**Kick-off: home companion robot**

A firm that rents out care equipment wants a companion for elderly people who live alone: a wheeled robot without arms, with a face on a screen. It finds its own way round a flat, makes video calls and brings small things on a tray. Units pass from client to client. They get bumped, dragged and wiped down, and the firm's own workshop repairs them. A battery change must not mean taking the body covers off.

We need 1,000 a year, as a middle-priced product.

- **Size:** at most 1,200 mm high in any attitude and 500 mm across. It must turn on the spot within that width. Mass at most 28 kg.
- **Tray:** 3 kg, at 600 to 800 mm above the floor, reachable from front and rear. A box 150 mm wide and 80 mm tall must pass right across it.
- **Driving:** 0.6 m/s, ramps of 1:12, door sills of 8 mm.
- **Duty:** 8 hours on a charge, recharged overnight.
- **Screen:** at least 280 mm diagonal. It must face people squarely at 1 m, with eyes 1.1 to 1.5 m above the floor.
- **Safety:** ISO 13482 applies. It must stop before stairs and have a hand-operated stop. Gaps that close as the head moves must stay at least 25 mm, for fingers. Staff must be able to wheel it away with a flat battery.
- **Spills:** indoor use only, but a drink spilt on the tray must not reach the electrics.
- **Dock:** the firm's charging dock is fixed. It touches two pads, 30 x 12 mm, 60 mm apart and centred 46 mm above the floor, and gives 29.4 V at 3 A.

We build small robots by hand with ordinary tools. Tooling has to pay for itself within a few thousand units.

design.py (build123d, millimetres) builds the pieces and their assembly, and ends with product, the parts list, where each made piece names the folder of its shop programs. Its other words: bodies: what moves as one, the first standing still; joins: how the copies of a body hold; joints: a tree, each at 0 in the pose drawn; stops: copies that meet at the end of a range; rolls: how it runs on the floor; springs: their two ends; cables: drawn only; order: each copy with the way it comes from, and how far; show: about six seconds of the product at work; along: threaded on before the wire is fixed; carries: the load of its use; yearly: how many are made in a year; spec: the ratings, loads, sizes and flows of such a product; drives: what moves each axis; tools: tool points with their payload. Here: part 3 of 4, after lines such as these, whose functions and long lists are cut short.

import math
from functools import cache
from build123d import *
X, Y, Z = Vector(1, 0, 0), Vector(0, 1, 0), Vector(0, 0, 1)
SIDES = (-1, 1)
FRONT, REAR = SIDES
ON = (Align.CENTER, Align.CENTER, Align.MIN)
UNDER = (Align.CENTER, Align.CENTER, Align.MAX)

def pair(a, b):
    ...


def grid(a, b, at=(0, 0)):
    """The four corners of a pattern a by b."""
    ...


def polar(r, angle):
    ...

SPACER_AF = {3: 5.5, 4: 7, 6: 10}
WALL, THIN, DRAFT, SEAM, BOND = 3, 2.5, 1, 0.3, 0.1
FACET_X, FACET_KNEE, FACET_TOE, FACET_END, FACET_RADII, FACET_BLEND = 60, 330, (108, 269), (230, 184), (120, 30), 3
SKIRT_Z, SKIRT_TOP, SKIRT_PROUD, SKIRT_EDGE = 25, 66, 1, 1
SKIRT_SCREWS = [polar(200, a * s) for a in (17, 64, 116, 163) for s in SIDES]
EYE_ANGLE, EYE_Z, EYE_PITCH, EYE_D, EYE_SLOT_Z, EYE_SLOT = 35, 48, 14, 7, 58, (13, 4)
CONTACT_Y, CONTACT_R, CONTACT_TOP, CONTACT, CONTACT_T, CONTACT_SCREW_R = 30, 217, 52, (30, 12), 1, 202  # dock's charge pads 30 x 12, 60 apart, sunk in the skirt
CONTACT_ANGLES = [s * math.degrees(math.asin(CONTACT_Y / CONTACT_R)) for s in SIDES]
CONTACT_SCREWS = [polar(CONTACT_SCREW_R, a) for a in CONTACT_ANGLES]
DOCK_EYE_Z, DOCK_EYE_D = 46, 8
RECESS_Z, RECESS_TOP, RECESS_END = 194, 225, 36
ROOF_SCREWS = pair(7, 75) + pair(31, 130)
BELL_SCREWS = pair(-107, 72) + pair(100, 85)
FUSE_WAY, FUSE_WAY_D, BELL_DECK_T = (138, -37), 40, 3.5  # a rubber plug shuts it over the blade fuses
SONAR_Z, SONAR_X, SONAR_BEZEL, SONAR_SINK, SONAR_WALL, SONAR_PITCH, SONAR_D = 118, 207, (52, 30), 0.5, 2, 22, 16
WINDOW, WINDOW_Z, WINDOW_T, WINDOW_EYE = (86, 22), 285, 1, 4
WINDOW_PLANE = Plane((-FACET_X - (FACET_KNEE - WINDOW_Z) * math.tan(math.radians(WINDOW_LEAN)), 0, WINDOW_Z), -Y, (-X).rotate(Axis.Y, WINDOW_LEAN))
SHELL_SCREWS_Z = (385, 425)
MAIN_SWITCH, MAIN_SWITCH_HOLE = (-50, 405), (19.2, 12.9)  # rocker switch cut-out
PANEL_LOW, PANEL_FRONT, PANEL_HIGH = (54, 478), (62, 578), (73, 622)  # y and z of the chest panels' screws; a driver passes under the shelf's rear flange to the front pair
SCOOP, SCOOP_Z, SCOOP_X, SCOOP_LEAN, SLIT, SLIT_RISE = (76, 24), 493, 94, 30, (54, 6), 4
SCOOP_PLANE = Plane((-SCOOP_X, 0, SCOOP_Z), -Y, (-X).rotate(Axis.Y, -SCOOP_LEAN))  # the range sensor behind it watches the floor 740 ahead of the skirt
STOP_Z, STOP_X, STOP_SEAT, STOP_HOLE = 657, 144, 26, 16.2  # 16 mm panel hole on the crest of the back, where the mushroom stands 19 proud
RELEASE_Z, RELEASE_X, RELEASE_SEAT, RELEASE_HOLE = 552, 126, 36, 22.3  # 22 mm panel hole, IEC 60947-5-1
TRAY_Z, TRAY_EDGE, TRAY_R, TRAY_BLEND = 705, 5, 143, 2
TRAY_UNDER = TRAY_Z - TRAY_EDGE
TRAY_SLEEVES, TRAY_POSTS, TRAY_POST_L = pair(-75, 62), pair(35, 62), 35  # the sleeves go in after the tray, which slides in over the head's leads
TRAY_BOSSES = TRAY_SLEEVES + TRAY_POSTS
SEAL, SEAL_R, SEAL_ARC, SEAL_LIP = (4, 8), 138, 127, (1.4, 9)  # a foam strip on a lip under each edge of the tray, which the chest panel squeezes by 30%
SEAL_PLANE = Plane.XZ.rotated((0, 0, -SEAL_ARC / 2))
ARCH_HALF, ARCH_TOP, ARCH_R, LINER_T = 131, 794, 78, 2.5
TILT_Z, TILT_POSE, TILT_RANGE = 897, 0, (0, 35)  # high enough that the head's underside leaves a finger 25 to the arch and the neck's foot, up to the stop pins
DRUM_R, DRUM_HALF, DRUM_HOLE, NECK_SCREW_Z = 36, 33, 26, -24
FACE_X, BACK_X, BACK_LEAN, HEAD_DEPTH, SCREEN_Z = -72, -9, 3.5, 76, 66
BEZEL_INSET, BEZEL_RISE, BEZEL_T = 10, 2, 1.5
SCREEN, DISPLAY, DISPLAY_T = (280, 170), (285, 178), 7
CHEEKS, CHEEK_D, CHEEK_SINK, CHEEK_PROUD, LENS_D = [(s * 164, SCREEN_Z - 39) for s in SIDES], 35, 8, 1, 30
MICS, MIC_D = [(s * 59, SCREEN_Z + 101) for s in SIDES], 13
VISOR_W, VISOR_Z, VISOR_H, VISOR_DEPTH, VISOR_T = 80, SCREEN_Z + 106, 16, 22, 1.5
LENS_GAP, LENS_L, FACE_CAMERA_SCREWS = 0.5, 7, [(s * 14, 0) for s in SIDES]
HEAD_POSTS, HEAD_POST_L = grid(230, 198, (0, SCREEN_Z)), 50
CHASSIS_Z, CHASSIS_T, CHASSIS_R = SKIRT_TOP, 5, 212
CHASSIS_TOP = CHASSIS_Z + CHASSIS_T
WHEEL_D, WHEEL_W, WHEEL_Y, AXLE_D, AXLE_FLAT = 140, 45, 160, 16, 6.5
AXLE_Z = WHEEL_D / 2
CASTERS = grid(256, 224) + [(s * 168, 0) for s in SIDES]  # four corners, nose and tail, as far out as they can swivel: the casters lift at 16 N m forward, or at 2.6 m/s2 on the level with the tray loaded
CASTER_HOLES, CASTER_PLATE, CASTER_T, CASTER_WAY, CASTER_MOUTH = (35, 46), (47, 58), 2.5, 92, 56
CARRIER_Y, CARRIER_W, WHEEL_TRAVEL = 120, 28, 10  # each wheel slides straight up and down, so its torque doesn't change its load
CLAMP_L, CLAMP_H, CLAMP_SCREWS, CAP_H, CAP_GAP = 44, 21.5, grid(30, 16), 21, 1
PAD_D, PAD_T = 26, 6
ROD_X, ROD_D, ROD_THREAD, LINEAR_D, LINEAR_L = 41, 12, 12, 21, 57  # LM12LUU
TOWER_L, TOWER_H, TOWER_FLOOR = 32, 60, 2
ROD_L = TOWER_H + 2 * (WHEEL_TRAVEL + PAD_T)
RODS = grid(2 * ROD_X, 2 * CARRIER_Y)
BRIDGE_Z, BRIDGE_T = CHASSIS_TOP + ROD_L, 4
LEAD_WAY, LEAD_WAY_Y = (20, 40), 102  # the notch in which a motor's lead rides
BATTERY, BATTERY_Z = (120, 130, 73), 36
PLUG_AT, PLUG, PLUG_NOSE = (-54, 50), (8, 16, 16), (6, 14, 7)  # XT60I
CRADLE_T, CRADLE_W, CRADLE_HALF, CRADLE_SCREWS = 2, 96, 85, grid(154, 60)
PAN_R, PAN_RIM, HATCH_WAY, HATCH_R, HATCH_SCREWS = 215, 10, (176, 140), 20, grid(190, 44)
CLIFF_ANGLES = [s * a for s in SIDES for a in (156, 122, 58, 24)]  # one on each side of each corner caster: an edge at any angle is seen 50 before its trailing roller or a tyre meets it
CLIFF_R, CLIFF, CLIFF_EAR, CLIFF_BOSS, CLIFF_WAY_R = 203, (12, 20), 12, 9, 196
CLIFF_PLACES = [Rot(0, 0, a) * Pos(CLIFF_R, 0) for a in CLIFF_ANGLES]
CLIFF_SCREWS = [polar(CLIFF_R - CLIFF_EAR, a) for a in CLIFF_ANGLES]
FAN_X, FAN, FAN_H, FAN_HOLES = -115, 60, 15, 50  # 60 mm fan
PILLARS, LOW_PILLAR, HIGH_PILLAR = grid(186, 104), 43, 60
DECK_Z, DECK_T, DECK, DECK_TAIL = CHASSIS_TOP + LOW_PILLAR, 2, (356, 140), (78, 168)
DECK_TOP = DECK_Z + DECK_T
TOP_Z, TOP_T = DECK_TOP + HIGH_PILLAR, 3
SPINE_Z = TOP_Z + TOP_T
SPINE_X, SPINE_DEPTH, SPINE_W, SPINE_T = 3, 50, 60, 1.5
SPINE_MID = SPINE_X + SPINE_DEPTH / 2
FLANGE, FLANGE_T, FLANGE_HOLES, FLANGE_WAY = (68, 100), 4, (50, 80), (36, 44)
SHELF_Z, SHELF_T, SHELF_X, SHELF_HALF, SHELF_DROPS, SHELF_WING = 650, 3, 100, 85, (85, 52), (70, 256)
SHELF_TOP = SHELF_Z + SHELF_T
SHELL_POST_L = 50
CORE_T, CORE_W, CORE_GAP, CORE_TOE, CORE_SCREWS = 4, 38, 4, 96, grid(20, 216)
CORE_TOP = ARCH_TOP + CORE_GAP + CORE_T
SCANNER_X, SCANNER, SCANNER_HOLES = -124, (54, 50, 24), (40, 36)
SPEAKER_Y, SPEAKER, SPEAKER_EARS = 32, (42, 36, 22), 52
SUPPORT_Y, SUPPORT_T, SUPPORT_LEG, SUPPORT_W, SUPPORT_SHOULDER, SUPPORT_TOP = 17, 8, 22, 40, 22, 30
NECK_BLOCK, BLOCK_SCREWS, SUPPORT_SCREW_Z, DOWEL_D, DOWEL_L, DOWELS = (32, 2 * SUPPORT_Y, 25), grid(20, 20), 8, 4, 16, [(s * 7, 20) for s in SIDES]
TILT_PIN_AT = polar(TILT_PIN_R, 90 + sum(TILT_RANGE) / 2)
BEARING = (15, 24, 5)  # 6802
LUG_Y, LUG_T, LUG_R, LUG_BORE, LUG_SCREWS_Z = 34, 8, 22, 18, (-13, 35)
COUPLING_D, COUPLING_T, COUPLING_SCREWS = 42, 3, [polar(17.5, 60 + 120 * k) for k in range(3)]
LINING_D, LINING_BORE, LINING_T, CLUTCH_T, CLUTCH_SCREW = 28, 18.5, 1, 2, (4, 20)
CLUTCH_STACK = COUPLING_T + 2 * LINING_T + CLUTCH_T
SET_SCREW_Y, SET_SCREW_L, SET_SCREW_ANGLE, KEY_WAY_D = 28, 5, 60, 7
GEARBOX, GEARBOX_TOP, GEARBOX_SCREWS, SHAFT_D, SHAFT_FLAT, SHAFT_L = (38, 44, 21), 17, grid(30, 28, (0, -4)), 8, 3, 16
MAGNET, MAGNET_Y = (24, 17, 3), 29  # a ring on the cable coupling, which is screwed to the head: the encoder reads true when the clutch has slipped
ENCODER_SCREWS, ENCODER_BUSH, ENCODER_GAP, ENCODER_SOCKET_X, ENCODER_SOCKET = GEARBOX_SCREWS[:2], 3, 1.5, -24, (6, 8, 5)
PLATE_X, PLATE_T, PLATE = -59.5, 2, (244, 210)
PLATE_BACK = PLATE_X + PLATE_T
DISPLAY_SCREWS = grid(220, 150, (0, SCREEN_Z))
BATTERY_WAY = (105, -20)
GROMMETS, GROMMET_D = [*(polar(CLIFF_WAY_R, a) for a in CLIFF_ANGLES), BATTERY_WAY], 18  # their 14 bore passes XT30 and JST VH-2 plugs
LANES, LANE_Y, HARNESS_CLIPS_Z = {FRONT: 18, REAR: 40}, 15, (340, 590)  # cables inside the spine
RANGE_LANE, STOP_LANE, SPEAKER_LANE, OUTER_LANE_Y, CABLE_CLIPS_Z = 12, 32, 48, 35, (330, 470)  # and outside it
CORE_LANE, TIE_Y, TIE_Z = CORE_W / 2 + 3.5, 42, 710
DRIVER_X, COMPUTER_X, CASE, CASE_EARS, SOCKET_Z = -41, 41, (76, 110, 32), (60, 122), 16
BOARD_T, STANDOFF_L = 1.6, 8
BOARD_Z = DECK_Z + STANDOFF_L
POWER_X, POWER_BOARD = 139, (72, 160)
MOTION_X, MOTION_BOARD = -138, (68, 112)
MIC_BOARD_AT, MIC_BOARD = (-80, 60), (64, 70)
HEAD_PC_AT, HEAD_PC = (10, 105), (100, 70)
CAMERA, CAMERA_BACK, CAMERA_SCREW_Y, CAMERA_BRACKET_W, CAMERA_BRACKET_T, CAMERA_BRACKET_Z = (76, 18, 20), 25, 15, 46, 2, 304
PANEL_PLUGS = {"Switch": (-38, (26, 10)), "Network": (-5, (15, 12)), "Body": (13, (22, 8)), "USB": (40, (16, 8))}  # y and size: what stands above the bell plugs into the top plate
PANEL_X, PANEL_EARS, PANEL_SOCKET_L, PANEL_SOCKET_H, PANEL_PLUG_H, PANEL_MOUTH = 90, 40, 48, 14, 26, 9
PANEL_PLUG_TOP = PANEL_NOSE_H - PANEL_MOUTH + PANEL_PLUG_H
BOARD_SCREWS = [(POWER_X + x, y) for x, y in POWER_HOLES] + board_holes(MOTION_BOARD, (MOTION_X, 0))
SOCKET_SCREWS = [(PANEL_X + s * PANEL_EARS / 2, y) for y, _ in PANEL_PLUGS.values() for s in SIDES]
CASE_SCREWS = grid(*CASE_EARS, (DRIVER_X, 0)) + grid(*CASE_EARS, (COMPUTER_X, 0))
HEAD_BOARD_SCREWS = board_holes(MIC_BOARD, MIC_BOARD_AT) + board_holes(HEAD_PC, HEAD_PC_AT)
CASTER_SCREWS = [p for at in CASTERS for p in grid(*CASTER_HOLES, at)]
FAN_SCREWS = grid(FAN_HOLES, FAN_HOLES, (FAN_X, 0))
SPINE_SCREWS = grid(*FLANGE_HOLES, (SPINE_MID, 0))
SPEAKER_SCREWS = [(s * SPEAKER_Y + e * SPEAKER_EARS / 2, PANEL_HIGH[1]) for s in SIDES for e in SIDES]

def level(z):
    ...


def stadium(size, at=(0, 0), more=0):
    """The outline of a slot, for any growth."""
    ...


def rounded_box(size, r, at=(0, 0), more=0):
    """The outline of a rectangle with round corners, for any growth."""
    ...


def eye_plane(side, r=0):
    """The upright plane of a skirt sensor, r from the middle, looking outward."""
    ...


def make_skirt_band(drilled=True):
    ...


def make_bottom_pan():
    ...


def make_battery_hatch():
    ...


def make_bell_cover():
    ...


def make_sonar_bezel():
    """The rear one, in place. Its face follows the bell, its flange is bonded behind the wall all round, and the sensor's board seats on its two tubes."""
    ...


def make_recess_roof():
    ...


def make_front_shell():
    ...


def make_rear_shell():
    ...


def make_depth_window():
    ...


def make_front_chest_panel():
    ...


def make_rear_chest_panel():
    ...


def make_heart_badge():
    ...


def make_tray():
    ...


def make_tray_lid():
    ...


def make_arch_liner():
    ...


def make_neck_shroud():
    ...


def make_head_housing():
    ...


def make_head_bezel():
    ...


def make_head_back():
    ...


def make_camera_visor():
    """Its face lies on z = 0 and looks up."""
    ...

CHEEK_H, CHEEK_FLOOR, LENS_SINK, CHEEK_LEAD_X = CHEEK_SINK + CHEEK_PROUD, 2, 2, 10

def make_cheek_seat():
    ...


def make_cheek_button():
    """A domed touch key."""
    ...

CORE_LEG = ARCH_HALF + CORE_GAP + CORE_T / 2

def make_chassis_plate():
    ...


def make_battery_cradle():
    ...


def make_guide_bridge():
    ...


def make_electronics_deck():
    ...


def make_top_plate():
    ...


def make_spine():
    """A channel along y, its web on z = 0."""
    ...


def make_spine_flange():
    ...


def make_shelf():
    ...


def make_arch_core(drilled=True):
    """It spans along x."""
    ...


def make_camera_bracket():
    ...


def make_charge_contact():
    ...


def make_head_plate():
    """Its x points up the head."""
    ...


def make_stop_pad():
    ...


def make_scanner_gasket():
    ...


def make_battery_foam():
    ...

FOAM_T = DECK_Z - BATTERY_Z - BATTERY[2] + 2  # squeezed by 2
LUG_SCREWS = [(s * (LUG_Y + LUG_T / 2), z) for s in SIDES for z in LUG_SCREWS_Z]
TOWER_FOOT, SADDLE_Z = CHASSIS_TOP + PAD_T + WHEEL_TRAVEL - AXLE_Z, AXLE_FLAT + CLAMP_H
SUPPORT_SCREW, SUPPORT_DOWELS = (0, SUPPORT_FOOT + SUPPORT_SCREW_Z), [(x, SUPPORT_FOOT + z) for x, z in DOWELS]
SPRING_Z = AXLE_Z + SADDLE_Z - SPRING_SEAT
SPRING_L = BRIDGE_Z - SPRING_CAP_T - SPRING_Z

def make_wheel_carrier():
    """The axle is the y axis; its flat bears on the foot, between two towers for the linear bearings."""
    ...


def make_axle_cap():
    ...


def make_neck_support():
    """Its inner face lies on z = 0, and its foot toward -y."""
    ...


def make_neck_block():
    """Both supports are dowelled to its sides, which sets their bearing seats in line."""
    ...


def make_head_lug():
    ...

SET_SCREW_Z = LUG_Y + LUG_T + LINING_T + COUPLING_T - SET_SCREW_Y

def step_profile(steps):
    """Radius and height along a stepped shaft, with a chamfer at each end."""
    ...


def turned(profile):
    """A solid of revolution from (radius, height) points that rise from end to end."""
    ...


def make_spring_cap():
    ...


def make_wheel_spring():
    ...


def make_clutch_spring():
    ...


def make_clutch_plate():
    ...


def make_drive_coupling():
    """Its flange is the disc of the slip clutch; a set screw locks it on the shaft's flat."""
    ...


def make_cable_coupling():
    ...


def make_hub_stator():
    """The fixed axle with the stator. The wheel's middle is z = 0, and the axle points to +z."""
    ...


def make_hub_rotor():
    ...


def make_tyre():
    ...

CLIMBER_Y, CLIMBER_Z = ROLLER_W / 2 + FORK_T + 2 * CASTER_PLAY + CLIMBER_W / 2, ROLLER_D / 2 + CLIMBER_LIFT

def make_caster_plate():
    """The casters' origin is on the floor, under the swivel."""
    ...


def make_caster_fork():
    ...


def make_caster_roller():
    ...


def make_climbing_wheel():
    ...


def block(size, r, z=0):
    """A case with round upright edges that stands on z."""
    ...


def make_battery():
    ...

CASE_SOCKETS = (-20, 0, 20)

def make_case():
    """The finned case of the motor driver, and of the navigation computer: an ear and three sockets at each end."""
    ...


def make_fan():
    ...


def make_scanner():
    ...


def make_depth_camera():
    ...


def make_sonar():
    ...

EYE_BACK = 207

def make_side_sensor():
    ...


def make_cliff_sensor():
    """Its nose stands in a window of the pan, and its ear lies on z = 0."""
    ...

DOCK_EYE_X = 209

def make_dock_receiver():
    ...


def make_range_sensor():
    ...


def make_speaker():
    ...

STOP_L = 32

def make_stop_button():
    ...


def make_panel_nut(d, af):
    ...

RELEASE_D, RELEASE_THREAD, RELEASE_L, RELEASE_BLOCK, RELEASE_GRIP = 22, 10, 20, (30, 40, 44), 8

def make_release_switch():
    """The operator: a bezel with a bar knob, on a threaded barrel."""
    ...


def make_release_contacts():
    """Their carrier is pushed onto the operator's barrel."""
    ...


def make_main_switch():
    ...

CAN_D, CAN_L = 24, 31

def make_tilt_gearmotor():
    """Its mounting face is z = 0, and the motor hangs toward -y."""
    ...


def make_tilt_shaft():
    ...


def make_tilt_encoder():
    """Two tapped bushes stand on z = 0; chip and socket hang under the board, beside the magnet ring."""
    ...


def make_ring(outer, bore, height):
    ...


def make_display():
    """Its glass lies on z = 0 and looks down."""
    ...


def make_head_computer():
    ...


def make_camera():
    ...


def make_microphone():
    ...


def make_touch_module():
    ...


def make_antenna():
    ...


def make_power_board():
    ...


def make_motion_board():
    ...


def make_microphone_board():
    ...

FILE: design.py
def make_spacer(m, length, stud):
    """A hexagon spacer on z = 0, tapped at the top; below it has a stud, or is tapped too."""
    with BuildPart() as p:
        with BuildSketch():
            RegularPolygon(SPACER_AF[m] / 2, 6, major_radius=False)
        extrude(amount=length)
        with Locations([(0, 0, length)] + [(0, 0, 0)] * (not stud)):
            Cylinder(m / 2, 5 * m, mode=Mode.SUBTRACT)
        if stud:
            Cylinder(m / 2, stud, align=UNDER)
    return p.part


def make_pin(d, length):
    with BuildPart() as p:
        Cylinder(d / 2, length, align=ON)
        chamfer(p.edges().filter_by(GeomType.CIRCLE), d / 10)
    return p.part


def make_set_screw():
    with BuildPart() as p:
        Cylinder(2, SET_SCREW_L, align=UNDER)
        chamfer(p.edges().sort_by(Axis.Z)[0], 0.45)
        with BuildSketch():
            RegularPolygon(1, 6, major_radius=False)
        extrude(amount=-2, mode=Mode.SUBTRACT)
    return p.part


def make_clutch_screw():
    """Its shoulder seats on z = 0."""
    r, top = CLUTCH_SCREW[0] / 2, CLUTCH_SCREW[1]
    with BuildPart() as p:
        add(turned([(1.2, -7), (1.5, -6.7), (1.5, 0), (r, 0), (r, top), (3.5, top), (3.5, top + 3)]))
        with BuildSketch(level(top + 3)):
            RegularPolygon(1, 6, major_radius=False)
        extrude(amount=-2, mode=Mode.SUBTRACT)
    return p.part


def make_guide_rod():
    with BuildPart() as p:
        add(turned(step_profile([(ROD_D - 0.02, ROD_L)])))
        with Locations((0, 0, 0), (0, 0, ROD_L)):
            Cylinder(3, 2 * ROD_THREAD, mode=Mode.SUBTRACT)
    return p.part


def make_grommet():
    r = GROMMET_D / 2
    with BuildPart() as p:
        add(turned([(r + 0.6, -1.5), (r + 0.6, 0), (r, 0), (r, CHASSIS_T), (r + 2, CHASSIS_T), (r + 2, CHASSIS_T + 1.5)]))
        Hole(r - 2)
    return p.part


def make_fuse_plug():
    """Its flange lies on z = 0."""
    r, under = FUSE_WAY_D / 2 + 0.2, -BELL_DECK_T
    with BuildPart() as p:
        add(turned([(r - 0.7, under - 2), (r + 0.5, under), (r, under), (r, 0), (r + 2.3, 0), (r + 2.3, 1.5)]))
        Cylinder(r - 2.5, 10, align=UNDER, mode=Mode.SUBTRACT)
    return p.part


def make_tray_seal():
    """The rear one, in place."""
    with BuildPart() as p:
        with BuildSketch(SEAL_PLANE):
            with Locations((SEAL_R + SEAL[0] / 2, TRAY_UNDER)):
                Rectangle(*SEAL, align=UNDER[1:])
        revolve(axis=Axis.Z, revolution_arc=SEAL_ARC)
    return p.part


def make_edge_trim(window, t):
    """It lines a window in plates that are t thick together."""
    with BuildPart() as p:
        for grow, z, h in ((0.6, -1, 1), (0, 0, t), (2, t, 1)):
            extrude(level(z) * rounded_box(window, 4)(grow), amount=h)
        extrude(level(-1) * rounded_box(window, 4)(-1.5), amount=t + 2, mode=Mode.SUBTRACT)
    return p.part


def make_lead_trim():
    with BuildPart() as p:
        add(make_edge_trim(LEAD_WAY, CHASSIS_T))
        split(bisect_by=Plane.XZ)
    return p.part


def make_clip(d, height):
    """Its sticky foot lies on z = 0; the cable runs along y."""
    with BuildPart() as p:
        add(block((10, 16, 1.5), 1))
        with BuildSketch(Plane.XZ):
            Rectangle(2.5, height, align=ON[1:])
            with Locations((0, height)):
                Circle(d / 2 + 1.2)
                Circle(d / 2, mode=Mode.SUBTRACT)
                Rectangle(d / 2, d, align=ON[1:], mode=Mode.SUBTRACT)
        extrude(amount=3, both=True)
    return p.part


def make_cable_tie():
    """Drawn round the arch core and the cable at each of its edges."""
    loop = stadium((2 * CORE_LANE + CORE_T, CORE_T))
    with BuildPart() as p:
        with BuildSketch():
            add(loop(1))
            with Locations((CORE_LANE + CORE_T, 0)):
                Rectangle(4, 5)
            add(loop(0), mode=Mode.SUBTRACT)
        extrude(amount=1.8, both=True)
    return p.part


# ---------------------------------------------------------------- where each copy stands; the left one comes first

def facing(at, way, x=None):
    return Plane(origin=at, x_dir=x, z_dir=way).location


def up(points, z):
    return [Pos(x, y, z) for x, y in points]


def down(points, z):
    return [facing((x, y, z), -Z, X) for x, y in points]


def lengthwise(points, x, way=1, on=Pos()):
    """Places at (y, z) that look along x."""
    return [on * facing((x, y, z), X * way, Y) for y, z in points]


def both(y, z):
    return [(s * y, z) for s in SIDES]


HERE = [Pos()]
HEAD = Location((0, 0, TILT_Z), (0, TILT_POSE, 0))
HEAD_X = X.rotate(Axis.Y, TILT_POSE)
WHEELS = [facing((0, s * WHEEL_Y, AXLE_Z), Y * -s, Z) for s in SIDES]
CARRIERS = pair(0, CARRIER_Y)
SPRING_TOP = SPRING_Z + SPRING_L
SONARS = [facing((s * SONAR_X, 0, SONAR_Z), X * s, Y) for s in SIDES]
CLIFF_Z = SKIRT_Z + WALL + CLIFF_BOSS
CAMERA_AT = WINDOW_PLANE.offset(-CAMERA_BACK).location
SHELL_SCREWS = [(0, z) for z in SHELL_SCREWS_Z]
SUPPORTS = [facing((0, s * SUPPORT_Y, TILT_Z), Y * s, X * -s) for s in SIDES]
ENCODER_AT = SUPPORTS[0] * Pos(0, 0, SUPPORT_T)
LUG_FACES = [HEAD * facing(Y * s * (LUG_Y + LUG_T), Y * s, X) for s in SIDES]
SHAFT_FLAT_WAY = X.rotate(Axis.Y, -SET_SCREW_ANGLE)
DRIVE_COUPLING_AT = HEAD * facing(Y * (SET_SCREW_Y + SET_SCREW_Z), -Y, SHAFT_FLAT_WAY)
CLUTCH_SPRINGS = [LUG_FACES[1] * at for at in up(COUPLING_SCREWS, CLUTCH_STACK)]
RANGE_SENSOR_AT = SCOOP_PLANE.location * Pos(0, SLIT_RISE, -THIN)

PANEL_FIXINGS = (FRONT, PANEL_LOW, FACET_X), (FRONT, PANEL_FRONT, SHELF_X), (REAR, PANEL_LOW, FACET_X)
CHEEK_SEATS = [HEAD * facing((FACE_X + CHEEK_SINK, y, z), -X, Y * -y) for y, z in CHEEKS]
VISOR_MID = [(0, VISOR_Z + VISOR_H / 2)]
FACE_CAMERA_AT = lengthwise(VISOR_MID, FACE_X + VISOR_T + LENS_GAP, -1, HEAD)[0]
TILT_SHAFT_AT = HEAD * facing(Y * SUPPORT_Y, Y, SHAFT_FLAT_WAY)
HEAD_BOARD_X = PLATE_X + STANDOFF_L
ANTENNA_X, ANTENNA_Y, ANTENNA_Z = -30, 159.1, 110

PLACES = {
    "Chassis plate": [Pos(0, 0, CHASSIS_Z)],
    "Caster nut": up(CASTER_SCREWS, CHASSIS_TOP),
    "Cradle nut": up(CRADLE_SCREWS, CHASSIS_TOP),
    "Skirt nut": up(SKIRT_SCREWS, CHASSIS_TOP),
    "Fan nut": down(FAN_SCREWS, CHASSIS_Z),
    "Grommet": up(GROMMETS, CHASSIS_Z),
    "Battery edge trim": [Pos(0, 0, CHASSIS_Z)],
    "Lead edge trim": [Rot(0, 0, a) * Pos(0, LEAD_WAY_Y, CHASSIS_Z) for a in (180, 0)],
    "Caster plate": up(CASTERS, 0),
    "Caster fork": up(CASTERS, 0),
    "Caster roller": up(CASTERS, 0),
    "Climbing wheel": up([(x, y + s * CLIMBER_Y) for x, y in CASTERS for s in SIDES], 0),
    "Caster screw": down(CASTER_SCREWS, CHASSIS_Z - CASTER_T),
    "Guide rod": up(RODS, CHASSIS_TOP),
    "Rod screw": down(RODS, CHASSIS_Z) + up(RODS, BRIDGE_Z + BRIDGE_T),
    "Guide bridge": up(CARRIERS, BRIDGE_Z),
    "Wheel carrier": up(CARRIERS, AXLE_Z),
    "Linear bearing": up(RODS, AXLE_Z + TOWER_FOOT + TOWER_FLOOR),
    "Hub motor stator": WHEELS,
    "Hub motor rotor": WHEELS,
    "Tyre": WHEELS,
    "Axle cap": up(CARRIERS, AXLE_Z),
    "Axle screw": down([(x, s * CARRIER_Y + y) for s in SIDES for x, y in CLAMP_SCREWS], AXLE_Z + AXLE_FLAT - CAP_GAP - CAP_H),
    "Stop pad": up(RODS, CHASSIS_TOP) + up(RODS, BRIDGE_Z - PAD_T),
    "Wheel spring": up(CARRIERS, SPRING_Z),
    "Spring cap": down(CARRIERS, BRIDGE_Z),
    "Spring cap screw": up(CARRIERS, BRIDGE_Z + BRIDGE_T),
    "Fan": up([(FAN_X, 0)], CHASSIS_TOP),
    "Fan screw": up(FAN_SCREWS, CHASSIS_TOP + FAN_H),
    "Low pillar": up(PILLARS, CHASSIS_TOP),
    "High pillar": up(PILLARS, DECK_TOP),
    "Pillar screw": down(PILLARS, CHASSIS_Z) + up(PILLARS, SPINE_Z),
    "Electronics deck": [Pos(0, 0, DECK_Z)],
    "Deck standoff": up(BOARD_SCREWS, DECK_Z),
    "Deck nut": down(CASE_SCREWS, DECK_Z),
    "Battery foam": [Pos(0, 0, DECK_Z - FOAM_T)],
    "Motor driver": [Pos(DRIVER_X, 0, DECK_TOP)],
    "Navigation computer": [Pos(COMPUTER_X, 0, DECK_TOP)],
    "Case screw": up(CASE_SCREWS, DECK_TOP + 2),
    "Power board": [Pos(POWER_X, 0, BOARD_Z)],
    "Motion board": [Pos(MOTION_X, 0, BOARD_Z)],
    "Board screw": up(BOARD_SCREWS, BOARD_Z + BOARD_T),
    "Top plate": [Pos(0, 0, TOP_Z)],
    "Bell nut": down(BELL_SCREWS, TOP_Z),
    **{f"{name} {half}": [Pos(PANEL_X, y, TOP_Z)] for name, (y, _) in PANEL_PLUGS.items() for half in ("socket", "plug")},
    "Socket screw": up(SOCKET_SCREWS, SPINE_Z),
    "Laser scanner": [Pos(SCANNER_X, 0, SPINE_Z)],
    "Scanner gasket": [Pos(SCANNER_X, 0, SPINE_Z)],
    "Scanner screw": down(grid(*SCANNER_HOLES, (SCANNER_X, 0)), TOP_Z),
    "Battery": [Pos(0, 0, BATTERY_Z)],
    "Battery plug": lengthwise([PLUG_AT], BATTERY[0] / 2),
    "Battery cradle": HERE,
    "Cradle screw": down(CRADLE_SCREWS, CHASSIS_Z - CRADLE_T),
    "Skirt band": HERE,
    "Side sensor": [eye_plane(s, EYE_BACK).location for s in SIDES],
    "Dock receiver": lengthwise([(0, DOCK_EYE_Z)], DOCK_EYE_X),
    "Charge contact": [Rot(0, 0, a) * Pos(CONTACT_SCREW_R, 0, CONTACT_TOP) for a in CONTACT_ANGLES],
    "Contact screw": down(CONTACT_SCREWS, CONTACT_TOP - CONTACT_T),
    "Bottom pan": HERE,
    "Cliff sensor": [at * Pos(0, 0, CLIFF_Z) for at in CLIFF_PLACES],
    "Cliff screw": up(CLIFF_SCREWS, CLIFF_Z + 1.5),
    "Skirt screw": down(SKIRT_SCREWS, SKIRT_TOP - WALL - THIN),
    "Hatch insert": down(HATCH_SCREWS, SKIRT_Z),
    "Battery hatch": [Pos(0, 0, SKIRT_Z)],
    "Hatch screw": down(HATCH_SCREWS, SKIRT_Z - THIN),
    "Bell cover": HERE,
    "Fuse plug": up([FUSE_WAY], RECESS_Z),
    "Sonar bezel": [Rot(0, 0, a) for a in (180, 0)],
    "Ultrasonic sensor": SONARS,
    "Bell screw": up(BELL_SCREWS, SPINE_Z + THIN),
    "Recess roof": HERE,
    "Roof screw": up(ROOF_SCREWS, RECESS_Z + THIN),
    "Spine": lengthwise([(0, SPINE_Z + FLANGE_T)], SPINE_X),
    "Spine flange": [Pos(SPINE_MID, 0, z) for z in (SPINE_Z, SHELF_Z - FLANGE_T)],
    "Spine nut": up(SPINE_SCREWS, SPINE_Z + FLANGE_T) + down(SPINE_SCREWS, SHELF_Z - FLANGE_T),
    "Spine screw": down(SPINE_SCREWS, TOP_Z) + up(SPINE_SCREWS, SHELF_TOP),
    "Spine edge trim": [Pos(SPINE_MID, 0, SHELF_Z - FLANGE_T)],
    "Harness clip": [facing((x, s * (SPINE_W / 2 - SPINE_T), z), Y * -s, X) for s in SIDES for x in LANES.values() for z in HARNESS_CLIPS_Z],
    "Cable clip": [facing((x, s * SPINE_W / 2, z), Y * s, X) for s, lane in zip(SIDES, (STOP_LANE, RANGE_LANE)) for x in (lane, SPEAKER_LANE) for z in CABLE_CLIPS_Z],
    "Brake lead clip": [facing((RANGE_LANE, -SPINE_W / 2, z), -Y, X) for z in CABLE_CLIPS_Z],
    "Cable tie": [at for s in SIDES for at in (Pos(0, s * CORE_LEG, TIE_Z), facing((0, s * TIE_Y, CORE_TOP - CORE_T / 2), Y, X))],
    "Web nut": lengthwise(both(CAMERA_SCREW_Y, CAMERA_BRACKET_Z), SPINE_X + SPINE_T),
    "Web screw": lengthwise(both(CAMERA_SCREW_Y, CAMERA_BRACKET_Z), SPINE_X - CAMERA_BRACKET_T, -1),
    "Camera bracket": HERE,
    "Depth camera": [CAMERA_AT],
    "Camera screw": [CAMERA_AT * at for at in down(both(CAMERA_SCREW_Y, 0), -CAMERA_BRACKET_T)],
    "Shelf": [Pos(0, 0, SHELF_Z)],
    "Speaker": lengthwise(both(SPEAKER_Y, PANEL_HIGH[1]), SHELF_X),
    "Speaker nut": lengthwise(SPEAKER_SCREWS, SHELF_X - SHELF_T, -1),
    "Speaker screw": lengthwise(SPEAKER_SCREWS, SHELF_X + 2),
    "Shelf nut": lengthwise(both(*PANEL_HIGH), SHELF_X - SHELF_T, -1),
    "Arch core": [Rot(0, 0, 90)],
    "Core nut": up(CORE_SCREWS, SHELF_TOP + CORE_T),
    "Core screw": down(CORE_SCREWS, SHELF_Z),
    "Neck support": SUPPORTS,
    "Neck block": [Pos(0, 0, CORE_TOP)],
    "Block screw": down(BLOCK_SCREWS, CORE_TOP - CORE_T),
    "Support dowel": [s * at for s in SUPPORTS for at in up(SUPPORT_DOWELS, SUPPORT_T - DOWEL_L)],
    "Support screw": [s * Pos(*SUPPORT_SCREW, SUPPORT_T) for s in SUPPORTS],
    "Bearing outer ring": [at * Pos(0, 0, SUPPORT_T - BEARING[2]) for at in SUPPORTS],
    "Bearing inner ring": [at * Pos(0, 0, SUPPORT_T - BEARING[2]) for at in SUPPORTS],
    "Tilt gearmotor": SUPPORTS[1:],
    "Tilt shaft": [TILT_SHAFT_AT],
    "Encoder magnet": [HEAD * facing(Y * -MAGNET_Y, Y, X)],
    "Gearmotor screw": [SUPPORTS[1] * at for at in up(GEARBOX_SCREWS, SUPPORT_T)],
    "Tilt encoder": [ENCODER_AT],
    "Encoder screw": [SUPPORTS[0] * at for at in down(ENCODER_SCREWS, 0)],
    "Tray": HERE,
    "Tray insert": down(TRAY_BOSSES, SHELF_TOP + TRAY_POST_L),
    "Tray post": down(TRAY_POSTS, SHELF_TOP + TRAY_POST_L),
    "Tray screw": down(TRAY_POSTS, SHELF_Z),
    "Tray sleeve": up(TRAY_SLEEVES, SHELF_TOP),
    "Sleeve screw": down(TRAY_SLEEVES, SHELF_Z),
    "Tray seal": [Rot(0, 0, a) for a in (180, 0)],
    "Tray lid": [Pos(0, 0, TRAY_Z - THIN)],
    "Arch liner": HERE,
    "Front shell": HERE,
    "Rear shell": HERE,
    "Front chest panel": HERE,
    "Rear chest panel": HERE,
    "Heart badge": HERE,
    "Depth window": [WINDOW_PLANE.offset(-WINDOW_T).location],
    "Range sensor": [RANGE_SENSOR_AT],
    "Panel insert": [at for side, place, x in PANEL_FIXINGS for at in lengthwise(both(*place), side * x, -side)],
    "Panel screw": [at for side, place, x in PANEL_FIXINGS for at in lengthwise(both(*place), side * (x - WALL), -side)],
    "Rear panel screw": lengthwise(both(*PANEL_HIGH), SHELF_X + THIN),
    "Shell insert": lengthwise(SHELL_SCREWS, SPINE_X - SHELL_POST_L),
    "Shell post": lengthwise(SHELL_SCREWS, SPINE_X - SHELL_POST_L),
    "Shell screw": lengthwise(SHELL_SCREWS, SPINE_X + SPINE_T + THIN),
    "Main switch": lengthwise([MAIN_SWITCH], FACET_X),
    "Stop button": lengthwise([(0, STOP_Z)], STOP_X),
    "Stop button nut": lengthwise([(0, STOP_Z)], STOP_X - THIN, -1),
    "Release switch": lengthwise([(0, RELEASE_Z)], RELEASE_X),
    "Release switch nut": lengthwise([(0, RELEASE_Z)], RELEASE_X - THIN, -1),
    "Release contacts": lengthwise([(0, RELEASE_Z)], RELEASE_X),
    "Neck shroud": [Location((0, 0, TILT_Z), (0, 0, a)) for a in (180, 0)],
    "Shroud screw": [at * Pos(0, NECK_SCREW_Z, SUPPORT_T + THIN) for at in SUPPORTS],
    "Head lug": [HEAD * facing(Y * y, -Y, X) for y in (-LUG_Y, LUG_Y + LUG_T)],
    "Tilt stop pin": [HEAD * facing((TILT_PIN_AT[0], s * (LUG_Y + LUG_T), TILT_PIN_AT[1]), Y * -s) for s in SIDES],
    "Cable coupling": [LUG_FACES[0] * facing(Z * COUPLING_T, -Z, X)],
    "Coupling screw": [LUG_FACES[0] * at for at in up(COUPLING_SCREWS, COUPLING_T)],
    "Drive coupling": [DRIVE_COUPLING_AT],
    "Set screw": [DRIVE_COUPLING_AT * facing((SHAFT_FLAT + SET_SCREW_L, 0, SET_SCREW_Z), X)],
    "Clutch lining": [LUG_FACES[1] * Pos(0, 0, z) for z in (0, LINING_T + COUPLING_T)],
    "Clutch plate": [LUG_FACES[1] * Pos(0, 0, CLUTCH_STACK - CLUTCH_T)],
    "Clutch spring": CLUTCH_SPRINGS,
    "Clutch screw": [LUG_FACES[1] * at for at in up(COUPLING_SCREWS, 0)],
    "Head plate": [HEAD * facing(X * PLATE_X, X, Z)],
    "Lug screw": lengthwise(LUG_SCREWS, PLATE_X, -1, HEAD),
    "Head standoff": lengthwise(HEAD_BOARD_SCREWS, PLATE_X, 1, HEAD),
    "Microphone board": lengthwise([MIC_BOARD_AT], HEAD_BOARD_X, 1, HEAD),
    "Head computer": lengthwise([HEAD_PC_AT], HEAD_BOARD_X, 1, HEAD),
    "Head board screw": lengthwise(HEAD_BOARD_SCREWS, HEAD_BOARD_X + BOARD_T, 1, HEAD),
    "Touch display": lengthwise([(0, 0)], FACE_X, 1, HEAD),
    "Display screw": lengthwise(DISPLAY_SCREWS, PLATE_BACK, 1, HEAD),
    "Head housing": [HEAD],
    "Head bezel": [HEAD],
    "Head back": [HEAD],
    "Head insert": lengthwise(HEAD_POSTS, PLATE_X, 1, HEAD),
    "Head post": lengthwise(HEAD_POSTS, PLATE_BACK, 1, HEAD),
    "Back screw": lengthwise(HEAD_POSTS, PLATE_BACK + HEAD_POST_L + THIN, 1, HEAD),
    "Camera visor": lengthwise(VISOR_MID, FACE_X, -1, HEAD),
    "Face camera": [FACE_CAMERA_AT],
    "Visor screw": [FACE_CAMERA_AT * at for at in down(FACE_CAMERA_SCREWS, -LENS_L - BOARD_T)],
    "Microphone": lengthwise(MICS, FACE_X + SEAM, 1, HEAD),
    "Cheek seat": CHEEK_SEATS,
    "Touch module": [at * Pos(0, 0, CHEEK_FLOOR) for at in CHEEK_SEATS],
    "Cheek button": [at * Pos(0, 0, CHEEK_H - LENS_SINK) for at in CHEEK_SEATS],
    "Antenna": [HEAD * Location((ANTENNA_X, s * ANTENNA_Y, ANTENNA_Z), (0, 0, s * DRAFT)) * facing(Z * 0, Y * -s, X) for s in SIDES],
}


# ---------------------------------------------------------------- cable ways

# Keyed sockets, in each board's own x and y; on a board only those of one voltage and pin order share a type
POWER_SOCKETS = {"battery": (-16, -72), "thermistor": (-30, -64), "drives": (12, -74), "charge": (-16, -20), "switch": (0, -20), "stop": (22, -20),
                 "computer": (-22, 39), "head": (-9, 39), "motion": (18, 39), "brake": (-11, 72), "release": (13, 72)}
SOCKET_ROW = 21
MOTION_ROWS = ({"front left cliffs": -46, "left side": -33.5, "CAN": -22, "computer": -8, "front sonar": 6, "fan": 20, "right side": 33.5, "front right cliffs": 46},
               {"rear left cliffs": -46, "dock": -33, "power": -13, "body": 12, "rear sonar": 29, "rear right cliffs": 46})
MOTION_SOCKETS = {name: (s * SOCKET_ROW, y) for s, row in zip(SIDES, MOTION_ROWS) for name, y in row.items()}
MIC_SOCKETS = {"power": (10, -26), "left cheek": (-10, -26), "right cheek": (25, -20), "computer": (25, -6), "audio": (25, 15),
               "left microphone": (-10, 27), "right microphone": (10, 27)}


def power_plug(name, z, aside=0):
    x, y = POWER_SOCKETS[name]
    return [(POWER_X + x + aside, y, h) for h in (BOARD_Z + BOARD_T, z)]


def motion_plug(name, z, aside=0):
    x, y = MOTION_SOCKETS[name]
    return [(MOTION_X + x, y + aside, h) for h in (BOARD_Z + BOARD_T, z)]


def panel_socket(name, end, aside=0):
    """Where a lead from the deck enters the front or rear end of a socket in the top plate."""
    return PANEL_X + end * PANEL_SOCKET_L / 2, PANEL_PLUGS[name][0] + aside, PANEL_LEAD_Z


def panel_plug(name, z, along=0, aside=0):
    return [(PANEL_X + along, PANEL_PLUGS[name][0] + aside, h) for h in (TOP_Z + PANEL_PLUG_TOP, z)]


def to_cliff_sensor(angle, z):
    return [(*polar(CLIFF_WAY_R + 4, angle), h) for h in (z, CLIFF_TOP)]


def beside_cliff_lead(side, inward, high, low):
    """Down through the grommet of a rearmost cliff sensor."""
    return [(*polar(CLIFF_WAY_R - inward, side * (CLIFF_ANGLES[-1] - 1)), h) for h in (high, low)]


def mic_plug(name, x):
    y, z = MIC_SOCKETS[name]
    return [(h, MIC_BOARD_AT[0] + y, MIC_BOARD_AT[1] + z) for h in (HEAD_BOARD_X + BOARD_T, x)]


def case_plug(case_x, socket, y, lift=0):
    """From y beside the deck into a socket of the driver or the computer."""
    return [(case_x + CASE_SOCKETS[socket], v, DECK_TOP + SOCKET_Z + lift) for v in (y, math.copysign(CASE[1] / 2 + 3, y))]


def over_arch(side, end, z):
    """Up the spine in a lane, along the shelf, and up one leg of the arch, before or behind its core, to the neck."""
    lane, x, top = LANES[end], end * CORE_LANE, CORE_TOP - CORE_T / 2
    return [(lane, side * LANE_Y, z), (lane, side * LANE_Y, 672), (x, side * 42, 672), (x, side * CORE_LEG, 672), (x, side * CORE_LEG, top, ARCH_R + CORE_GAP + CORE_T / 2), (x, side * 4.5, top)]


def cable(d, colour, *runs):
    """A cable along straight runs, (body, corners), with bends of 3.2 diameters or of the radius that a corner names."""
    corners = [(body, (HEAD * Pos(*c[:3])).position if body == "head" else Vector(c[:3]), c[3] if len(c) > 3 else 3.2 * d) for body, run in runs for c in run]
    ways = [(b[1] - a[1]).normalized() for a, b in zip(corners, corners[1:])]
    points = [(*corners[0][:2], ways[0])]
    for (body, at, r), a, b in zip(corners[1:], ways, ways[1:]):
        half = math.radians(a.get_angle(b)) / 2
        if half < 0.01:
            points.append((body, at, a))
            continue
        middle = [(body, at + (b - a).normalized() * r * (1 / math.cos(half) - 1), (a + b).normalized())] * (half > 0.4)
        points += [(body, at - a * r * math.tan(half), a), *middle, (body, at + b * r * math.tan(half), b)]
    points.append((*corners[-1][:2], ways[-1]))
    return {"d": d, "finish": f"{colour} plastic", "through": [[body, [round(v, 2) for v in at], [round(v, 3) for v in way]] for body, at, way in points]}


def in_frame(d, colour, *corners):
    return cable(d, colour, ("frame", corners))


def in_head(d, colour, *corners):
    return cable(d, colour, ("head", corners))


def into_head(end):
    """Up the neck and through the hollow coupling."""
    return [(end * CORE_LANE, -4.5, 826), (end * 2.3, -12, 856), (end * 2.3, -12, TILT_Z), (end * 2.3, -30, TILT_Z)]


CAMERA_PLUG = tuple((CAMERA_AT * Pos(-CAMERA[0] / 2, 0, 8)).position)
SIDE_PLUGS = [[tuple(eye_plane(s, EYE_BACK).from_local_coords((s * u, EYE_Z + 2, 3))) for u in (12, 18)] for s in SIDES]
RANGE_PLUG = [tuple((RANGE_SENSOR_AT * Pos(-10, 0, -back)).position) for back in (30, 8)]
ENCODER_PLUG = tuple((ENCODER_AT * Pos(ENCODER_SOCKET_X, 0, ENCODER_BUSH - ENCODER_SOCKET[2])).position)
CLIFF_TOP, AXLE_END, MOTOR_LANE, PANEL_LEAD_Z, PC_X = CLIFF_Z + 4, CARRIER_Y - CARRIER_W / 2, 89, 166, HEAD_BOARD_X + 6
HANDS = dict(zip(SIDES, ("left", "right")))
DOCK_LEAD_Z, RELEASE_LEAD_X = 60.5, RELEASE_X - 46

# Rails
#   25.2 V, 12 Ah battery with its own protection -> XT60I plug under the hatch, whose signal pin is the thermistor's -> 15 A fuse on the power board
#   charge, 29.4 V 3 A: dock's pads -> 5 A fuse -> charge switch -> shunt -> diode -> battery; the switch is off unless the motion board keeps pulsing it
#   drive rail, 25.2 V, 3 A running and 8 A peak: 10 A fuse -> soft-start transistor -> 16 A relay -> motor driver -> both hub motors (phases, Halls, encoder in one lead)
#   brake: two relays on the drive rail; whenever it is dead they short each motor's phases, and the robot creeps at under 0.1 m/s on a 1:12 ramp
#   brake release: four contacts of the selector on the back open that short, with or without power, so that the robot can be wheeled by hand;
#     its other two lie in series with the stop button's, so that the robot can't drive while it is released
#   switched rail, 25.2 V, 2.4 A peak: 4 A fuse -> main switch -> both 12 V converters, the stop button and the logic rail
#   logic rail, 0.25 A: switched rail or dock's pads, a diode each -> 1 A fuse -> motion board and charge meter, which so watch the charge of a flat or switched-off robot too
#   tilt rail, 25.2 V: stop button -> 1 A fuse -> tilt driver on the motion board, limited to 0.43 A = 2.5 N m
#   12 V, 1.7 A of 3 A -> navigation computer with scanner, depth camera and speakers
#   12 V, 1.1 A of 3 A -> microphone board
#   5 V, 1 A and 3.3 V on the motion board -> controller, sensors and fan; 5 V, 3 A on the microphone board -> head computer, display, camera; a quiet 3.3 V there -> microphones
# Signals
#   stop button: one contact makes the motion board brake the wheels; the other cuts the tilt rail at once, and after half a second the relay, then the transistor
#   motion board: CAN to the motor driver, serial to the navigation computer; eight cliff, two side and one range sensor through dividers, two ultrasonic sensors, dock receiver,
#     tilt motor, tilt encoder, fan; from the power board the voltages of dock, pack and drive rail, the charge current and the thermistor; to it, the pulses that allow the charge
#   navigation computer: scanner and depth camera by USB, both speakers, head computer by Ethernet (RJ45 in the base, JST GH-4 in the head)
#   microphone board: two microphones, two cheek keys, and the voice to the head computer as two balanced pairs; head computer: display, face camera, two antennas
# Battery and charge leads are single wires, and each other line is a sheathed cable with all its cores; the plugs at the boards are left undrawn
CABLES = [
    *[in_frame(3.5, colour, *power_plug("battery", 150, s * 2.5), (123 + s * 2.5, -96, 150), (123 + s * 2.5, -96, 92), *[(BATTERY_WAY[0] + s * 3, BATTERY_WAY[1], h) for h in (92, z)],
               (BATTERY_WAY[0] + s * 3, PLUG_AT[0], z), (BATTERY[0] / 2 + PLUG[2], PLUG_AT[0], z)) for s, colour, z in ((-1, "black", PLUG_AT[1] + 3.6), (1, "red", PLUG_AT[1] - 3.6))],  # 2.5 mm2
    in_frame(2, "white", *power_plug("thermistor", 144), (109, -92, 144), (109, -92, 87), *[(BATTERY_WAY[0], BATTERY_WAY[1] - 4.5, h) for h in (87, PLUG_AT[1])],
             (BATTERY_WAY[0], *PLUG_AT), (BATTERY[0] / 2 + PLUG[2], *PLUG_AT)),
    *[in_frame(2.5, colour, *power_plug("charge", z, s * 2), (130, s * 4, z), (172, s * 4, z), (184, s * 46, z), (184, s * 46, 90), *beside_cliff_lead(s, 0, 90, CONTACT_TOP - 0.5),
               (178, s * 48, CONTACT_TOP - 0.5), (CONTACT_SCREW_R - 8, s * (CONTACT_Y + 6), CONTACT_TOP - 0.5))
      for s, colour, z in zip(SIDES, ("red", "black"), (147, 143))],  # 0.75 mm2, soldered to the contacts' tails
    in_frame(4, "red", *power_plug("switch", PANEL_LEAD_Z), panel_socket("Switch", REAR, 4)),
    in_frame(3, "yellow", *power_plug("stop", PANEL_LEAD_Z), (148, -32, PANEL_LEAD_Z), panel_socket("Switch", REAR, -2)),
    in_frame(5, "orange", *power_plug("release", 143), (142, 24, 143), (PANEL_X + 4, 5, 143), *[(PANEL_X + 4, PANEL_PLUGS["Switch"][0], h) for h in (143, TOP_Z - PANEL_SOCKET_H)]),
    in_frame(4, "red", *power_plug("head", PANEL_LEAD_Z), (130, PANEL_PLUGS["Body"][0], PANEL_LEAD_Z), panel_socket("Body", REAR)),
    in_frame(4, "grey", *motion_plug("body", PANEL_LEAD_Z), panel_socket("Body", FRONT, 2)),
    in_frame(3, "white", *case_plug(COMPUTER_X, 2, -72)[::-1], (61, -72, PANEL_LEAD_Z), (61, -52, PANEL_LEAD_Z), (54, -14, 171), (54, 10, 171), panel_socket("Body", FRONT, -3)),
    in_frame(4, "blue", *case_plug(COMPUTER_X, 1, -76)[::-1], (COMPUTER_X, -76, PANEL_LEAD_Z), (COMPUTER_X, PANEL_PLUGS["Network"][0], PANEL_LEAD_Z), panel_socket("Network", FRONT)),
    in_frame(3, "black", *case_plug(COMPUTER_X, 1, 78)[::-1], (COMPUTER_X, 78, PANEL_LEAD_Z), (COMPUTER_X, PANEL_PLUGS["USB"][0], PANEL_LEAD_Z), panel_socket("USB", FRONT)),
    *[in_frame(5, "orange", *power_plug(name, 160), (105, s * 98, 160), (70, s * 98, 160), (20, s * 98, DECK_TOP + SOCKET_Z), *case_plug(DRIVER_X, 1, s * 98)) for s, name in zip(SIDES, ("drives", "brake"))],
    *[cable(5, "black", (f"{HANDS[s]} carrier", [(0, s * AXLE_END, AXLE_Z), (0, s * MOTOR_LANE, AXLE_Z), (0, s * MOTOR_LANE, 103)]),
            ("frame", [(-64, s * MOTOR_LANE, 103), (-64, s * MOTOR_LANE, 165), (DRIVER_X + CASE_SOCKETS[2], s * MOTOR_LANE, 165), *case_plug(DRIVER_X, 2, s * MOTOR_LANE)])) for s in SIDES],  # a loop beside each carrier
    in_frame(3, "red", *power_plug("computer", 150), (112, 72, 150), *case_plug(COMPUTER_X, 2, 72)),
    in_frame(5, "red", *power_plug("motion", 158), (135, 22, 158), (-60, -13, 158), *motion_plug("power", 158)[::-1]),
    in_frame(3, "green", *motion_plug("CAN", 150), (-128, -72, 150), (-105, -72, 150), *case_plug(DRIVER_X, 0, -72)),
    in_frame(3, "grey", *motion_plug("computer", 158), (-125, -27, 158), (21, -27, 158), (21, -72, 158), *case_plug(COMPUTER_X, 0, -72)),
    *[in_frame(2.5, "grey", *motion_plug(f"front {HANDS[s]} cliffs", 144, s * aside), (x, s * 84, 144), (x, s * 84, 88), *to_cliff_sensor(s * angle, 88))
      for s in SIDES for angle, x, aside in ((156, -162, -2), (122, -140, 2))],
    *[in_frame(2.5, "grey", *motion_plug(f"rear {HANDS[s]} cliffs", 142 - aside, s * aside), *[(MOTION_X + SOCKET_ROW, s * (78 - aside), h) for h in (142 - aside, 81)], (x, s * (78 - aside), 81),
               *to_cliff_sensor(s * angle, 81)) for s in SIDES for angle, x, aside in ((58, 95, -2), (24, 150, 2))],
    *[in_frame(2.5, "grey", *motion_plug(f"{HANDS[s]} side", 148), (-183, s * 42, 148), (-183, s * 42, 82), *[(*polar(CLIFF_WAY_R - 3, s * 156), h) for h in (82, EYE_Z + 2)], *plug[::-1])
      for s, plug in zip(SIDES, SIDE_PLUGS)],
    in_frame(2.5, "grey", *motion_plug("front sonar", 144), (-183, 6, 144), (-183, 6, 78), (-183, -34, 78), (-183, -34, SONAR_Z), (-183, -14, SONAR_Z), (15 - SONAR_X, -14, SONAR_Z)),  # slack for the bell held 170 higher
    in_frame(2.5, "grey", *motion_plug("rear sonar", 152), (150, 29, 152), (183, 32, 152), (183, 32, 80), (183, 14, 80), (183, 14, SONAR_Z), (SONAR_X - 15, 14, SONAR_Z)),
    in_frame(2.5, "grey", *motion_plug("dock", 152), (189, -30, 152), (189, -30, 100), (174, -42, 100), *beside_cliff_lead(-1, 3, 100, DOCK_LEAD_Z), (176, -42, DOCK_LEAD_Z),
             (DOCK_EYE_X - 2, -38, DOCK_LEAD_Z), *[(DOCK_EYE_X + 2, 0, h) for h in (DOCK_LEAD_Z, DOCK_EYE_Z + 6)]),
    in_frame(2.5, "black", *motion_plug("fan", 144), (-184, 16, 144), (-184, 16, 80), (FAN_X - FAN / 2, 16, 80)),
    in_frame(3, "black", *[(SCANNER_X, 0, h) for h in (SPINE_Z, 168)], (-85, 10, 171), (-46, 10, 171), (-20, 72, 171), (21, 72, 171), *case_plug(COMPUTER_X, 0, 72)),
    in_frame(4, "red", *panel_plug("Switch", 232, 9, -2), (26, MAIN_SWITCH[0], 305), (26, *MAIN_SWITCH), (FACET_X - 17, *MAIN_SWITCH)),
    in_frame(3, "yellow", *panel_plug("Switch", 220, 1), (STOP_LANE, -OUTER_LANE_Y, 262), (STOP_LANE, -OUTER_LANE_Y, 508), (58, -46, 508), *[(RELEASE_LEAD_X, 0, h) for h in (508, RELEASE_Z - RELEASE_BLOCK[1] / 2)]),
    in_frame(3, "yellow", *[(RELEASE_LEAD_X, 0, h) for h in (RELEASE_Z + RELEASE_BLOCK[1] / 2, 590)], *[(STOP_X - STOP_L + 4, 0, h) for h in (590, STOP_Z - 7)]),
    in_frame(5, "orange", *panel_plug("Switch", 216, -8), (RANGE_LANE, -OUTER_LANE_Y, 255), (RANGE_LANE, -OUTER_LANE_Y, RELEASE_Z), *[(RELEASE_LEAD_X, y, RELEASE_Z) for y in (-52, -RELEASE_BLOCK[0] / 2)]),
    in_frame(2.5, "grey", *panel_plug("Body", 212, -8, 2), (62, OUTER_LANE_Y, 222), (RANGE_LANE, OUTER_LANE_Y, 255), (RANGE_LANE, OUTER_LANE_Y, 513), (-10, OUTER_LANE_Y, 513), *RANGE_PLUG),
    in_frame(3, "black", CAMERA_PLUG, (CAMERA_PLUG[0], 58, CAMERA_PLUG[2]), (40, 58, 245), *panel_plug("USB", 222)[::-1]),
    *[in_frame(2.5, "white", (110, s * SPEAKER_Y, PANEL_HIGH[1] - SPEAKER[1] / 2), (110, s * SPEAKER_Y, 588), *[(x, s * OUTER_LANE_Y, h) for x, h in ((SPEAKER_LANE, 588), (SPEAKER_LANE, 285), (62, 265))],
               *panel_plug("Body", 240, 8, s * 2)[::-1]) for s in SIDES],
    in_frame(3, "blue", *panel_plug("Body", 228, 2, 2), *over_arch(1, REAR, 280), (CORE_LANE, 4.5, 848), (CAN_D / 2, 4.5, 848)),
    in_frame(3, "grey", *panel_plug("Body", 216, -4), *over_arch(1, FRONT, 262), (-CORE_LANE, 4.5, 822), (ENCODER_SOCKET_X, -5, 850), (ENCODER_SOCKET_X, -5, TILT_Z), ENCODER_PLUG),

    cable(4, "red", ("frame", [*panel_plug("Body", 224, 2, -2), *over_arch(-1, REAR, 280), *into_head(REAR)]), ("head", [(2.3, -48, 0), (2.3, -70, 0), *mic_plug("power", -15)[::-1]])),
    cable(4, "blue", ("frame", [*panel_plug("Network", 214), *over_arch(-1, FRONT, 255), *into_head(FRONT)]), ("head", [(-2.3, -46, 0), (-2.3, -61, 0), (-2.3, -61, 60), (PC_X, -61, 112), (PC_X, -28, 112)])),
    in_head(3, "red", *mic_plug("computer", -28), (-28, -20, 54), (PC_X, -20, 66), (PC_X, -20, 80)),
    in_head(3, "grey", *mic_plug("audio", -24), (-24, -48, 98), (PC_X, -48, 98), (PC_X, -28, 98)),  # two twisted pairs, screened
    *[in_head(2, "grey", *mic_plug(f"{HANDS[s]} microphone", -36), (-36, y, z), (FACE_X + SEAM + 7, y, z)) for s, (y, z) in zip(SIDES, MICS)],
    in_head(2, "grey", *mic_plug("left cheek", -34), *[(x, CHEEKS[0][0] + CHEEK_LEAD_X, CHEEKS[0][1]) for x in (-34, FACE_X + CHEEK_SINK - CHEEK_FLOOR)]),
    in_head(2, "grey", *mic_plug("right cheek", -36), (-36, 60, 50), *[(x, CHEEKS[1][0] - CHEEK_LEAD_X, CHEEKS[1][1]) for x in (-36, FACE_X + CHEEK_SINK - CHEEK_FLOOR)]),
    in_head(3, "black", (FACE_X + BEZEL_T + DISPLAY_T, 10, 38), (PC_X, 10, 38), (PC_X, 10, 80)),
    in_head(2, "black", (FACE_X + VISOR_T + LENS_GAP + LENS_L + BOARD_T, *VISOR_MID[0]), (PC_X + 2, *VISOR_MID[0]), (PC_X + 2, 0, 130)),
    *[in_head(1.2, "black", (ANTENNA_X, s * (ANTENNA_Y - 0.6), 122), (ANTENNA_X, s * 140, 122), (PC_X, s * 75, 122), (PC_X, HEAD_PC_AT[0] + s * 38, 122)) for s in SIDES],
]


if __name__ == "__main__":
    def placed(name, piece):
        return [at * piece for at in PLACES[name]]

    assembly = Compound(children=[
        *placed("Skirt band", make_skirt_band()),  # Skirt band
        *placed("Bottom pan", make_bottom_pan()),  # Bottom pan
        *placed("Battery hatch", make_battery_hatch()),  # Battery hatch
        *placed("Bell cover", make_bell_cover()),  # Bell cover
        *placed("Sonar bezel", make_sonar_bezel()),  # Sonar bezel
        *placed("Recess roof", make_recess_roof()),  # Recess roof
        *placed("Front shell", make_front_shell()),  # Front shell
        *placed("Rear shell", make_rear_shell()),  # Rear shell
        *placed("Depth window", make_depth_window()),  # Depth window
        *placed("Front chest panel", make_front_chest_panel()),  # Front chest panel
        *placed("Rear chest panel", make_rear_chest_panel()),  # Rear chest panel
        *placed("Heart badge", make_heart_badge()),  # Heart badge
        *placed("Tray", make_tray()),  # Tray
        *placed("Tray lid", make_tray_lid()),  # Tray lid
        *placed("Arch liner", make_arch_liner()),  # Arch liner
        *placed("Neck shroud", make_neck_shroud()),  # Neck shroud
        *placed("Head housing", make_head_housing()),  # Head housing
        *placed("Head bezel", make_head_bezel()),  # Head bezel
        *placed("Head back", make_head_back()),  # Head back
        *placed("Camera visor", make_camera_visor()),  # Camera visor
        *placed("Cheek seat", make_cheek_seat()),  # Cheek seat
        *placed("Cheek button", make_cheek_button()),  # Cheek button
        *placed("Chassis plate", make_chassis_plate()),  # Chassis plate
        *placed("Battery cradle", make_battery_cradle()),  # Battery cradle
        *placed("Guide bridge", make_guide_bridge()),  # Guide bridge
        *placed("Electronics deck", make_electronics_deck()),  # Electronics deck
        *placed("Top plate", make_top_plate()),  # Top plate
        *placed("Spine", make_spine()),  # Spine
        *placed("Spine flange", make_spine_flange()),  # Spine flange
        *placed("Shelf", make_shelf()),  # Shelf
        *placed("Arch core", make_arch_core()),  # Arch core
        *placed("Camera bracket", make_camera_bracket()),  # Camera bracket
        *placed("Charge contact", make_charge_contact()),  # Charge contact
        *placed("Head plate", make_head_plate()),  # Head plate
        *placed("Stop pad", make_stop_pad()),  # Stop pad
        *placed("Battery foam", make_battery_foam()),  # Battery foam
        *placed("Scanner gasket", make_scanner_gasket()),  # Scanner gasket
        *placed("Wheel carrier", make_wheel_carrier()),  # Wheel carrier
        *placed("Axle cap", make_axle_cap()),  # Axle cap
        *placed("Neck support", make_neck_support()),  # Neck support
        *placed("Neck block", make_neck_block()),  # Neck block
        *placed("Head lug", make_head_lug()),  # Head lug
        *placed("Spring cap", make_spring_cap()),  # Spring cap
        *placed("Wheel spring", make_wheel_spring()),  # Wheel spring
        *placed("Drive coupling", make_drive_coupling()),  # Drive coupling
        *placed("Cable coupling", make_cable_coupling()),  # Cable coupling
        *placed("Clutch plate", make_clutch_plate()),  # Clutch plate
        *placed("Clutch spring", make_clutch_spring()),  # Clutch spring
        *placed("Power board", make_power_board()),  # Power board
        *placed("Motion board", make_motion_board()),  # Motion board
        *placed("Microphone board", make_microphone_board()),  # Microphone board
        *placed("Hub motor stator", make_hub_stator()),  # Hub motor stator
        *placed("Hub motor rotor", make_hub_rotor()),  # Hub motor rotor
        *placed("Tyre", make_tyre()),  # Tyre
        *placed("Caster plate", make_caster_plate()),  # Caster plate
        *placed("Caster fork", make_caster_fork()),  # Caster fork
        *placed("Caster roller", make_caster_roller()),  # Caster roller
        *placed("Climbing wheel", make_climbing_wheel()),  # Climbing wheel
        *placed("Battery", make_battery()),  # Battery
        *placed("Motor driver", make_case()),  # Motor driver
        *placed("Navigation computer", make_case()),  # Navigation computer
        *placed("Fan", make_fan()),  # Fan
        *placed("Laser scanner", make_scanner()),  # Laser scanner
        *placed("Depth camera", make_depth_camera()),  # Depth camera
        *placed("Ultrasonic sensor", make_sonar()),  # Ultrasonic sensor
        *placed("Side sensor", make_side_sensor()),  # Side sensor
        *placed("Cliff sensor", make_cliff_sensor()),  # Cliff sensor
        *placed("Dock receiver", make_dock_receiver()),  # Dock receiver
        *placed("Range sensor", make_range_sensor()),  # Range sensor
        *placed("Speaker", make_speaker()),  # Speaker
        *placed("Main switch", make_main_switch()),  # Main switch
        *placed("Stop button", make_stop_button()),  # Stop button
        *placed("Stop button nut", make_panel_nut(16, 20)),  # Stop button nut
        *placed("Release switch", make_release_switch()),  # Release switch
        *placed("Release switch nut", make_panel_nut(RELEASE_D, 27)),  # Release switch nut
        *placed("Release contacts", make_release_contacts()),  # Release contacts
        *placed("Tilt gearmotor", make_tilt_gearmotor()),  # Tilt gearmotor
        *placed("Tilt shaft", make_tilt_shaft()),  # Tilt shaft
        *placed("Tilt encoder", make_tilt_encoder()),  # Tilt encoder
        *placed("Bearing outer ring", make_ring(BEARING[1], 18.3, BEARING[2])),  # Bearing outer ring
        *placed("Bearing inner ring", make_ring(17.9, BEARING[0], BEARING[2])),  # Bearing inner ring
        *placed("Touch display", make_display()),  # Touch display
        *placed("Head computer", make_head_computer()),  # Head computer
        *placed("Face camera", make_camera()),  # Face camera
        *placed("Microphone", make_microphone()),  # Microphone
        *placed("Touch module", make_touch_module()),  # Touch module
        *placed("Antenna", make_antenna()),  # Antenna
